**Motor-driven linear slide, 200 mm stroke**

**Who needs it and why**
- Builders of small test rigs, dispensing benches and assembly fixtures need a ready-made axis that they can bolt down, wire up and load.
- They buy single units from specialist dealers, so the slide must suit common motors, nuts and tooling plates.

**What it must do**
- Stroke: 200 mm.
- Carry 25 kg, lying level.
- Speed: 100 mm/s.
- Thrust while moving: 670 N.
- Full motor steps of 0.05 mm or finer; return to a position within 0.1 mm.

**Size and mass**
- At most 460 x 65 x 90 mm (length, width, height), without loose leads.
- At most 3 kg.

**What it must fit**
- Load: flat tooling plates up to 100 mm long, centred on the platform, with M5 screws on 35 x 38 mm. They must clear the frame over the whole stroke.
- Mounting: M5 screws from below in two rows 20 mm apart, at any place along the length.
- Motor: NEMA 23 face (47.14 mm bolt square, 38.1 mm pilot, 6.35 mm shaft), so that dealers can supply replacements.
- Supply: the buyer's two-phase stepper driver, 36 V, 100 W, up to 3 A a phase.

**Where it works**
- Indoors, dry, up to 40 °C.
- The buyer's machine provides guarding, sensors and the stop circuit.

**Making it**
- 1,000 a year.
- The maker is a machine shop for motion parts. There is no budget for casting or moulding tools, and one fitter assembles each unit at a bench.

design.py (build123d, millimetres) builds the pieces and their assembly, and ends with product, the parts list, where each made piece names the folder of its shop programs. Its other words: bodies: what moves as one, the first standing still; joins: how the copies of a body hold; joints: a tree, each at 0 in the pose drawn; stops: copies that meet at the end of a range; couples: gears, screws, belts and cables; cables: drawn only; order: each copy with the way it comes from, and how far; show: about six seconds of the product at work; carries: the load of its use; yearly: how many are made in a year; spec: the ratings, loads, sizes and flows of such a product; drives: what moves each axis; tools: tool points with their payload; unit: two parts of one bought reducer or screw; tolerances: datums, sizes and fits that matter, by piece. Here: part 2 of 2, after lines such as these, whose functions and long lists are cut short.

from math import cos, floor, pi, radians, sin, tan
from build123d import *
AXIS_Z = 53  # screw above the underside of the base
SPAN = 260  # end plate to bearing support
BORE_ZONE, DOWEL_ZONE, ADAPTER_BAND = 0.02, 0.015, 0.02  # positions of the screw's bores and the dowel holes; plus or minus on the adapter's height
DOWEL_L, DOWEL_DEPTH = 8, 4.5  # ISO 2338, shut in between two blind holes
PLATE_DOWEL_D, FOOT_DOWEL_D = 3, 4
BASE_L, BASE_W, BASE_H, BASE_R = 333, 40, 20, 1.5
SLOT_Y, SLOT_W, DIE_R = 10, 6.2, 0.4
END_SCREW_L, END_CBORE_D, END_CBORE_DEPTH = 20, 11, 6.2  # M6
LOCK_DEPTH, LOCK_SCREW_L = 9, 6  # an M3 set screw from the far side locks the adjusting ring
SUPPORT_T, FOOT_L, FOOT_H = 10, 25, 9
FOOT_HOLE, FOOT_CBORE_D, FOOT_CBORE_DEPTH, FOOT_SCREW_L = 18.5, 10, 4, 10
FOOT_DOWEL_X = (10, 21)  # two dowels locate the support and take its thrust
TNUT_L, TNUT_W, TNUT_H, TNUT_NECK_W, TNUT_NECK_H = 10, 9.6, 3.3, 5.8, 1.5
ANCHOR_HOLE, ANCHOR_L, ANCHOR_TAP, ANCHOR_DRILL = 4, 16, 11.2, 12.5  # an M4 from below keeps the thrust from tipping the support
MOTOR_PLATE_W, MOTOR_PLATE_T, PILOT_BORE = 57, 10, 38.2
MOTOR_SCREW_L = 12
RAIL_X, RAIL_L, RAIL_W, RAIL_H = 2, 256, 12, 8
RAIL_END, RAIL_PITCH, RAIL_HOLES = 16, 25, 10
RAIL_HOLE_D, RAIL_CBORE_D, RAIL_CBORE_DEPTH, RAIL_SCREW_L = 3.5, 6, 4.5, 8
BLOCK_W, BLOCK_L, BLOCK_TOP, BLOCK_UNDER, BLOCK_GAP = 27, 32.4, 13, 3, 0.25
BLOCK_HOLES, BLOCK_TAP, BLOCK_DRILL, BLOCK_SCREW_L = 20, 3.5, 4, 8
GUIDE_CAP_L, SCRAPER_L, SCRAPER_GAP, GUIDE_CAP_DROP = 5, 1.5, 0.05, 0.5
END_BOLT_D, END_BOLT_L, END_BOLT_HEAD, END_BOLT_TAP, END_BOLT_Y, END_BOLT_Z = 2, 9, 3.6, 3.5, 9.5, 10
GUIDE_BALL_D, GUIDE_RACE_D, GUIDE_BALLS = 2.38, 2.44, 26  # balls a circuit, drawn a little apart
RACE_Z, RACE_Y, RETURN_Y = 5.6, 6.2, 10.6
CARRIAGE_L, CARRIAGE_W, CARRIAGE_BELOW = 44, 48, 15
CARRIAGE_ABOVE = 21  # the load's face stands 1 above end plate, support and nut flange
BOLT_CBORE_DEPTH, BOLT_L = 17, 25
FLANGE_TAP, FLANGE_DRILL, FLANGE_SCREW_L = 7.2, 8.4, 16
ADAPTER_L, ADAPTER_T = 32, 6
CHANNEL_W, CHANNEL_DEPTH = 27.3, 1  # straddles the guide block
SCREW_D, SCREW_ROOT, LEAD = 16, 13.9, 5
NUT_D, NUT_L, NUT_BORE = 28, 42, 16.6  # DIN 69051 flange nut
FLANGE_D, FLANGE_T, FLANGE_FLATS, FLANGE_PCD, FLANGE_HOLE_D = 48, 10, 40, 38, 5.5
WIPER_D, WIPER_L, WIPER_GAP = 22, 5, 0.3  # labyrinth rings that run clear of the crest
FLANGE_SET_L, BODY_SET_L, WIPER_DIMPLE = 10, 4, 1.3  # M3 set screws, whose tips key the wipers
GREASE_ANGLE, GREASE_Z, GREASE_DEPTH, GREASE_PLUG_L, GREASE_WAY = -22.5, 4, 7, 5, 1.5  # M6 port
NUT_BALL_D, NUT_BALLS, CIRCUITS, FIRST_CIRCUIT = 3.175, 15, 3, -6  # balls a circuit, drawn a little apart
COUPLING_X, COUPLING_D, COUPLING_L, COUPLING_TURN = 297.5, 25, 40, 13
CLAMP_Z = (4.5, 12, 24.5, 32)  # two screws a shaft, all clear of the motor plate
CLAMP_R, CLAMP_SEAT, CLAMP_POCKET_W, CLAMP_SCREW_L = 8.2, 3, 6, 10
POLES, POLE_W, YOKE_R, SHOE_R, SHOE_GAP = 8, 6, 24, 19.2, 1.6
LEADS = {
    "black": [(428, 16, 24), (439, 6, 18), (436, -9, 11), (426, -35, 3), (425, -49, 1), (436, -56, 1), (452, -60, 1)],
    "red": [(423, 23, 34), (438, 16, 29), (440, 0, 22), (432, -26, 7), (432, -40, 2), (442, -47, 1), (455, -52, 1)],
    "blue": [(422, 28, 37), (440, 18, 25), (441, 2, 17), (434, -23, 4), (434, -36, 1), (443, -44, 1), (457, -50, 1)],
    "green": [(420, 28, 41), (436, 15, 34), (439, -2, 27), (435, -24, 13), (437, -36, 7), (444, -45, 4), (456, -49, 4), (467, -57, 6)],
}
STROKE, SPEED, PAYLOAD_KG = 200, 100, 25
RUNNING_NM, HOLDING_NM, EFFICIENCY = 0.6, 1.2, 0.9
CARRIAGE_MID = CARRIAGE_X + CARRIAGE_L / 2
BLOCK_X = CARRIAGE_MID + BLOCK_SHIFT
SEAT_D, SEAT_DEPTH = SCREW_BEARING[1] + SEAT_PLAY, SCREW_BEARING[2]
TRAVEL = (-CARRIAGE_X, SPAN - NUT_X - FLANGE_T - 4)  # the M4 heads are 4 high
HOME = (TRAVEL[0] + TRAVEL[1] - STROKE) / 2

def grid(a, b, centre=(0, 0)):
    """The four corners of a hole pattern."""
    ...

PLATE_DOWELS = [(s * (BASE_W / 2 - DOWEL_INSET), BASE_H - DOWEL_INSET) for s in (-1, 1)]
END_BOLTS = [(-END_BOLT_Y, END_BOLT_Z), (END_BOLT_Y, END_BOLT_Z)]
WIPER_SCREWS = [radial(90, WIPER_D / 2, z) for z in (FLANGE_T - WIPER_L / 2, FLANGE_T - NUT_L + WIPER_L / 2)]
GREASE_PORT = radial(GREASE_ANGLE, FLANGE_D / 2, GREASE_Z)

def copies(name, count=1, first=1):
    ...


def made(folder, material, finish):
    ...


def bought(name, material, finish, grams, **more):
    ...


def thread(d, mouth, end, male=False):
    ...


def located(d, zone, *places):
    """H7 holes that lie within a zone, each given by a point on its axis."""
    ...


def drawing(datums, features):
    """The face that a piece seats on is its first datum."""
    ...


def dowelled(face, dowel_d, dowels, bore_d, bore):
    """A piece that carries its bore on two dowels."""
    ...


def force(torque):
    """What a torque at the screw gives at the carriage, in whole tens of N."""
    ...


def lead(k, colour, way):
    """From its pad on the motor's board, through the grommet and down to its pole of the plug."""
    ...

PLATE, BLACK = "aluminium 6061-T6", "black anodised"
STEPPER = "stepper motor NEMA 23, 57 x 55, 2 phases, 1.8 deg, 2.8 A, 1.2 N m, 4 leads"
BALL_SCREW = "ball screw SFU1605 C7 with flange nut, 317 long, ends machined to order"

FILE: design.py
ANGULAR = "angular contact ball bearing 71901 AC 2RZ, 12 x 24 x 6, 25 deg, sealed"
GUIDE = "linear guide block MGN12H, accuracy class H"
PLUG = "keyed plug JST VHR-4N with crimp contacts, 4 poles, 10 A"
HARD = "bearing steel 100Cr6"

GUIDE_PARTS = ["Guide block-1", *copies("Guide end cap", 2), *copies("Guide scraper", 2), *copies("Guide end screw", 4), *copies("Guide ball", 2 * GUIDE_BALLS)]
NUT_PARTS = ["Ball nut-1", *copies("Deflector", CIRCUITS), *copies("Nut ball", CIRCUITS * NUT_BALLS), *copies("Nut wiper", 2), "Long wiper screw-1", "Short wiper screw-1", "Grease plug-1"]
ROTOR_PARTS = ["Motor shaft-1", *copies("Rotor cap", 2), "Rotor magnet-1", "Rotor front spacer-1", "Rotor rear spacer-1", *copies("Motor bearing inner ring", 2)]
STATOR_PARTS = ["Motor front cap-1", "Motor stator-1", "Motor rear cap-1", *copies("Motor insulator", 2), *copies("Motor coil", POLES), *copies("Motor tie screw", 4),
                "Motor lead board-1", "Motor grommet-1", *copies("Motor bearing outer ring", 2), "Motor wave washer-1"]
ABOVE, BELOW, IDLE_END, MOTOR_END, FAR_SIDE = [0, 0, 1], [0, 0, -1], [-1, 0, 0], [1, 0, 0], [0, 1, 0]

product = {
    "name": "Ball screw linear stage, 200 mm stroke",
    "yearly": 1000,
    "pieces": {
        "Base": made("base", "aluminium 6063-T6", "anodised aluminium"),
        "End plate": made("end_plate", PLATE, BLACK),
        "Motor plate": made("motor_plate", PLATE, BLACK),
        "Bearing support": made("bearing_support", PLATE, BLACK),
        "Carriage": made("carriage", PLATE, BLACK),
        "Adapter plate": made("adapter_plate", PLATE, BLACK),
        "Coupling": made("coupling", PLATE, "anodised aluminium"),
        "Adjusting ring": made("adjusting_ring", "free-cutting steel 11SMnPb30", "blackened steel"),
        # C 3.2 kN, C0 1.8 kN: static safety 3.5 at the peak thrust, 800 km of travel at the rated thrust.
        # The outer rings' thick faces look away from each other; the balls lie within the outer piece
        "Idle bearing outer ring": bought(ANGULAR, HARD, "steel", 7),
        "Idle bearing inner ring": bought(ANGULAR, HARD, "steel", 4),
        "Drive bearing outer ring": bought(ANGULAR, HARD, "steel", 7),
        "Drive bearing inner ring": bought(ANGULAR, HARD, "steel", 4),
        # Black screws are of class 12.9, bright ones A2-70; all go in with medium threadlocker.
        # The plate screws take 12 N m, or 10 kN each, which keeps the end plate shut on the base at the peak thrust.
        "Rail screw": {"bought": f"ISO4762 M3x{RAIL_SCREW_L}", "finish": "blackened steel"},
        "Plate screw": {"bought": f"ISO4762 M6x{END_SCREW_L}", "finish": "blackened steel"},
        "Support screw": {"bought": f"ISO4762 M5x{FOOT_SCREW_L}", "finish": "stainless steel"},
        "Anchor screw": {"bought": f"ISO4762 M4x{ANCHOR_L}", "finish": "blackened steel"},
        "Motor screw": {"bought": f"ISO4762 M4x{MOTOR_SCREW_L}", "finish": "stainless steel"},
        "Flange screw": {"bought": f"ISO4762 M4x{FLANGE_SCREW_L}", "finish": "stainless steel"},
        "Carriage screw": {"bought": f"ISO4762 M4x{BOLT_L}", "finish": "blackened steel"},
        "Block screw": {"bought": f"ISO10642 M3x{BLOCK_SCREW_L}", "finish": "blackened steel"},
        "Clamp screw": {"bought": f"ISO4762 M3x{CLAMP_SCREW_L}", "finish": "blackened steel"},
        "Lock screw": bought(f"set screw M3x{LOCK_SCREW_L} with brass tip", "bolt steel 23MnB4", "blackened steel", 0.25, threads=[thread(3, (0, 0, 0), (0, 0, -LOCK_SCREW_L), male=True)]),
        "Dowel": {"bought": f"ISO2338 {PLATE_DOWEL_D}x{DOWEL_L}"},
        "Support dowel": {"bought": f"ISO2338 {FOOT_DOWEL_D}x{DOWEL_L}"},
        "Slot nut": bought("sliding slot nut M5, 20 series, slot 6", "mild steel S235", "zinc steel", 2.2, threads=[thread(5, (0, 0, TNUT_NECK_H), (0, 0, -TNUT_H))]),
        "Rail": bought(f"linear guide rail MGN12, {RAIL_L} long, hardened and ground", HARD, "steel", 166),
        "Guide block": bought(GUIDE, HARD, "steel", 46, threads=[
            *[thread(3, (x, y, BLOCK_TOP), (x, y, BLOCK_TOP - BLOCK_TAP)) for x, y in grid(BLOCK_HOLES, BLOCK_HOLES)],
            *[thread(END_BOLT_D, (s * BLOCK_L / 2, y, z), (s * (BLOCK_L / 2 - END_BOLT_TAP), y, z)) for s in (-1, 1) for y, z in END_BOLTS]]),
        "Guide end cap": bought(GUIDE, "acetal (POM)", "green plastic", 1.3),
        "Guide scraper": bought(GUIDE, "rubber NBR", "red rubber", 0.4),
        "Guide end screw": bought(GUIDE, "stainless steel 304", "stainless steel", 0.25, threads=[thread(END_BOLT_D, (0, 0, -SCRAPER_L), (0, 0, -END_BOLT_L), male=True)]),
        "Guide ball": bought(GUIDE, HARD, "chrome", 0.055),
        "Ball screw": bought(BALL_SCREW, "steel C45", "bright polished steel", 410),
        "Ball nut": bought(BALL_SCREW, "case-hardening steel 16MnCr5", "steel", 170, threads=[
            *[thread(3, (place * Pos(0, 0, deep)).position, place.position) for place, deep in zip(WIPER_SCREWS, ((FLANGE_FLATS - WIPER_D) / 2, (NUT_D - WIPER_D) / 2))],
            thread(6, GREASE_PORT.position, (GREASE_PORT * Pos(0, 0, -GREASE_DEPTH)).position)]),
        "Deflector": bought(BALL_SCREW, "acetal (POM)", "orange plastic", 0.6),
        "Nut ball": bought(BALL_SCREW, HARD, "chrome", 0.13),
        "Nut wiper": bought(BALL_SCREW, "TPU", "white plastic", 0.8),
        "Long wiper screw": bought(BALL_SCREW, "bolt steel 23MnB4", "blackened steel", 0.4, threads=[thread(3, (0, 0, 0), (0, 0, -FLANGE_SET_L), male=True)]),
        "Short wiper screw": bought(BALL_SCREW, "bolt steel 23MnB4", "blackened steel", 0.1, threads=[thread(3, (0, 0, 0), (0, 0, -BODY_SET_L), male=True)]),
        "Grease plug": bought(BALL_SCREW, "bolt steel 23MnB4", "blackened steel", 1, threads=[thread(6, (0, 0, 0), (0, 0, -GREASE_PLUG_L), male=True)]),
        "Motor front cap": bought(STEPPER, "aluminium A380", "black paint", 52),
        "Motor stator": bought(STEPPER, "electrical steel M400-50A", "black paint", 300),
        "Motor rear cap": bought(STEPPER, "aluminium A380", "black paint", 34),
        "Motor insulator": bought(STEPPER, "PA6", "white plastic", 1.1),
        "Motor coil": bought(STEPPER, "copper", "copper", 7),
        "Motor tie screw": bought(STEPPER, "bolt steel 23MnB4", "zinc steel", 3),
        "Motor lead board": bought(STEPPER, "FR4", "green plastic", 0.4),
        "Motor grommet": bought(STEPPER, "rubber NBR", "black rubber", 0.3),
        "Motor bearing outer ring": bought(STEPPER, HARD, "steel", 8),
        "Motor bearing inner ring": bought(STEPPER, HARD, "steel", 4),
        "Motor wave washer": bought(STEPPER, "spring steel", "blackened steel", 0.4),
        "Motor shaft": bought(STEPPER, "stainless steel 303", "stainless steel", 26),
        "Rotor cap": bought(STEPPER, "electrical steel M400-50A", "steel", 85),
        "Rotor magnet": bought(STEPPER, "neodymium", "nickel", 14),
        "Rotor front spacer": bought(STEPPER, "PA6", "black plastic", 0.2),
        "Rotor rear spacer": bought(STEPPER, "PA6", "white plastic", 0.1),
        "Motor plug": bought(PLUG, "PA6", "white plastic", 1.2),
        "Plug contact": bought(PLUG, "phosphor bronze", "tin", 0.2),
    },
    "bodies": {
        "frame": ["Base-1"],
        "carriage": ["Carriage-1", "Adapter plate-1", *copies("Carriage screw", 4), *copies("Block screw", 4), *copies("Flange screw", 4), *GUIDE_PARTS, *NUT_PARTS],
        "screw": ["Ball screw-1", "Idle bearing inner ring-1", "Drive bearing inner ring-1", "Coupling-1", *copies("Clamp screw", len(CLAMP_Z)), *ROTOR_PARTS],
    },
    "joins": [
        ["Idle bearing inner ring-1", "Ball screw-1", "press"],
        ["Drive bearing inner ring-1", "Ball screw-1", "press"],
        ["Coupling-1", "Ball screw-1", "clamp"],
        ["Coupling-1", "Motor shaft-1", "clamp"],
    ],
    "joints": [
        {"name": "travel", "type": "slide", "on": "frame", "moves": "carriage", "at": [BLOCK_X, 0, BASE_H + RACE_Z], "axis": [1, 0, 0], "range": list(TRAVEL)},
        {"name": "screw", "type": "hinge", "on": "frame", "moves": "screw", "at": [SPAN, 0, AXIS_Z], "axis": [1, 0, 0]},
    ],
    # The stops lie 1 beyond each end of the stroke; all four flange screws meet the support
    "stops": [
        {"joint": "travel", "at": TRAVEL[0], "between": ["Carriage-1", "End plate-1"]},
        {"joint": "travel", "at": TRAVEL[1], "between": ["Flange screw-2", "Bearing support-1"]},
    ],
    "couples": [{"follows": "screw", "drive": "travel", "ratio": -360 / LEAD, "between": ["Ball screw-1", "Ball nut-1"], "unit": True}],
    "drives": [{"joint": "travel", "by": ["Motor stator-1", "Rotor cap-1"], "rated": force(RUNNING_NM), "peak": force(HOLDING_NM), "speed": SPEED, "brake": False}],
    # Under load the base is bolted down by its slots, and the user's machine guards the open screw.
    # The payload holds for a stage that lies level. Upright it lifts 15 kg, but the screw runs back without current:
    # the user's machine must then hold the load by a spring-applied brake or a counterweight.
    "tools": [{"on": "Carriage-1", "at": [CARRIAGE_MID, 0, AXIS_Z + CARRIAGE_ABOVE], "payload_kg": PAYLOAD_KG}],
    "carries": [{"on": ["Carriage-1"], "newtons": PAYLOAD_KG * 9.81}],
    # Nothing adjusts the nut's height to the screw's bearings, so the pieces between them are held close.
    "tolerances": {
        "End plate": dowelled((0, BASE_H, 0), PLATE_DOWEL_D, [(*at, -DOWEL_DEPTH / 2) for at in PLATE_DOWELS], SEAT_D, (0, AXIS_Z, -SEAT_DEPTH / 2)),
        "Motor plate": dowelled((0, BASE_H, 0), PLATE_DOWEL_D, [(*at, DOWEL_DEPTH / 2) for at in PLATE_DOWELS], PILOT_BORE, (0, AXIS_Z, MOTOR_PLATE_T / 2)),
        "Bearing support": dowelled((SUPPORT_T, SLOT_Y, 0), FOOT_DOWEL_D, [(x, 0, DOWEL_DEPTH / 2) for x in FOOT_DOWEL_X], SEAT_D, (SEAT_DEPTH / 2, 0, AXIS_Z - BASE_H)),
        "Carriage": drawing([(0, 0, -CARRIAGE_BELOW), (CARRIAGE_L / 2, 0, FLANGE_PCD / 2), (0, CARRIAGE_W / 2, 0)], located(NUT_D, BORE_ZONE, (0, 0, 0))),
        "Adapter plate": drawing([(0, 0, 0), (0, CARRIAGE_W / 2, -ADAPTER_T / 2), (ADAPTER_L / 2, 0, -ADAPTER_T / 2)],
                                 [{"at": [0, 0, CHANNEL_DEPTH - ADAPTER_T], "place": ADAPTER_BAND}]),
    },
    # Supply: one rail, 36 V and 100 W, from the user's cabinet, whose stop button cuts it.
    # The cabinet's microstepping driver gives 2.8 A a phase at the plug (10 A); the leads are AWG 22.
    # Motor phase A: black and green lead, poles 1 and 2. Motor phase B: red and blue lead, poles 3 and 4.
    # The stage has no brake, encoder, sensor or fan, and no cable travels.
    "cables": [lead(k, colour, way) for k, (colour, way) in enumerate(LEADS.items())],
    # Every screw is tightened at its step. The milled top of the base and its shoulder are the datum of rail and dowels.
    "order": [
        {"put": ["Base-1"]},
        # The rail is held against the shoulder while its screws are tightened from one end.
        {"put": ["Rail-1"], "from": ABOVE, "travel": 20},
        {"put": copies("Rail screw", RAIL_HOLES), "from": ABOVE, "travel": 25},
        {"put": copies("Slot nut", 2), "from": MOTOR_END, "travel": 70},
        {"put": copies("Support dowel", 2), "from": ABOVE, "travel": 15},
        {"put": ["Bearing support-1"], "from": ABOVE, "travel": 20},
        {"put": copies("Support screw", 2), "from": ABOVE, "travel": 20},
        {"put": ["Anchor screw-1"], "from": BELOW, "travel": 35},
        # Both bearings are pressed on by their inner rings, on a bench press.
        {"group": "screw and carriage", "steps": [
            {"put": ["Ball screw-1", *NUT_PARTS]},
            {"put": ["Drive bearing outer ring-1", "Drive bearing inner ring-1"], "from": MOTOR_END, "travel": 60},
            {"put": ["Idle bearing outer ring-1", "Idle bearing inner ring-1"], "from": IDLE_END, "travel": 15},
            {"put": ["Carriage-1"], "from": IDLE_END, "travel": 115},
            {"put": copies("Flange screw", 4), "from": MOTOR_END, "travel": 25}]},
        {"put": ["@screw and carriage"], "from": IDLE_END, "travel": 60},
        # The block slides from its keeper on to the rail, and under the carriage.
        {"group": "guide", "steps": [
            {"put": GUIDE_PARTS},
            {"put": ["Adapter plate-1"], "from": ABOVE, "travel": 20},
            {"put": copies("Block screw", 4), "from": ABOVE, "travel": 20}]},
        {"put": ["@guide"], "from": IDLE_END, "travel": 110},
        {"put": copies("Dowel", 2), "from": IDLE_END, "travel": 15},
        {"put": ["End plate-1"], "from": IDLE_END, "travel": 25},
        {"put": copies("Plate screw", 2), "from": IDLE_END, "travel": 30},
        # The ring is turned 30 degrees past the end of play: 200 N of preload, which lasts through 25 K of warming.
        {"put": ["Adjusting ring-1"], "from": IDLE_END, "travel": 15},
        {"put": ["Lock screw-1"], "from": FAR_SIDE, "travel": 15},
        # The screw, now in both bearings, sets the carriage sideways on the adapter plate, within the play of these screws.
        {"put": copies("Carriage screw", 4), "from": ABOVE, "travel": 45},
        {"put": ["Coupling-1"], "from": MOTOR_END, "travel": 45},
        {"put": copies("Dowel", 2, 3), "from": MOTOR_END, "travel": 15},
        {"put": ["Motor plate-1"], "from": MOTOR_END, "travel": 20},
        {"put": copies("Plate screw", 2, 3), "from": MOTOR_END, "travel": 30},
        # The coupling is clamped while the motor's flange stands ROTOR_SET off its plate;
        # the motor screws then draw the flange home, and the rotor goes back against its wave washer.
        {"put": [*STATOR_PARTS, *ROTOR_PARTS], "from": MOTOR_END, "travel": 35},
        {"put": copies("Clamp screw", len(CLAMP_Z)), "from": [0, cos(radians(COUPLING_TURN)), sin(radians(COUPLING_TURN))], "travel": 35},
        {"put": copies("Motor screw", 4), "from": MOTOR_END, "travel": 70},
        {"put": ["Motor plug-1", *copies("Plug contact", 4)], "from": MOTOR_END, "travel": 20},
    ],
    "show": [
        {"move": {"travel": HOME + STROKE}, "seconds": 2},
        {"move": {"travel": HOME}, "seconds": 2.6},
        {"move": {"travel": 0}, "seconds": 1.2},
    ],
    "spec": {
        "grams": 2300, "volts": 36, "mates": [["Motor plate-1", "NEMA 23"]],
        "work": [{"drive": "screw", "by": "motor", "out": "travel", "travel": STROKE, "newtons": force(RUNNING_NM), "rated": 1000 * RUNNING_NM}],
        "loads": [*[{"on": "Carriage-1", "newtons": force(RUNNING_NM), "way": way} for way in (MOTOR_END, IDLE_END)], {"joint": "screw", "newton_metres": HOLDING_NM}],
    },
}
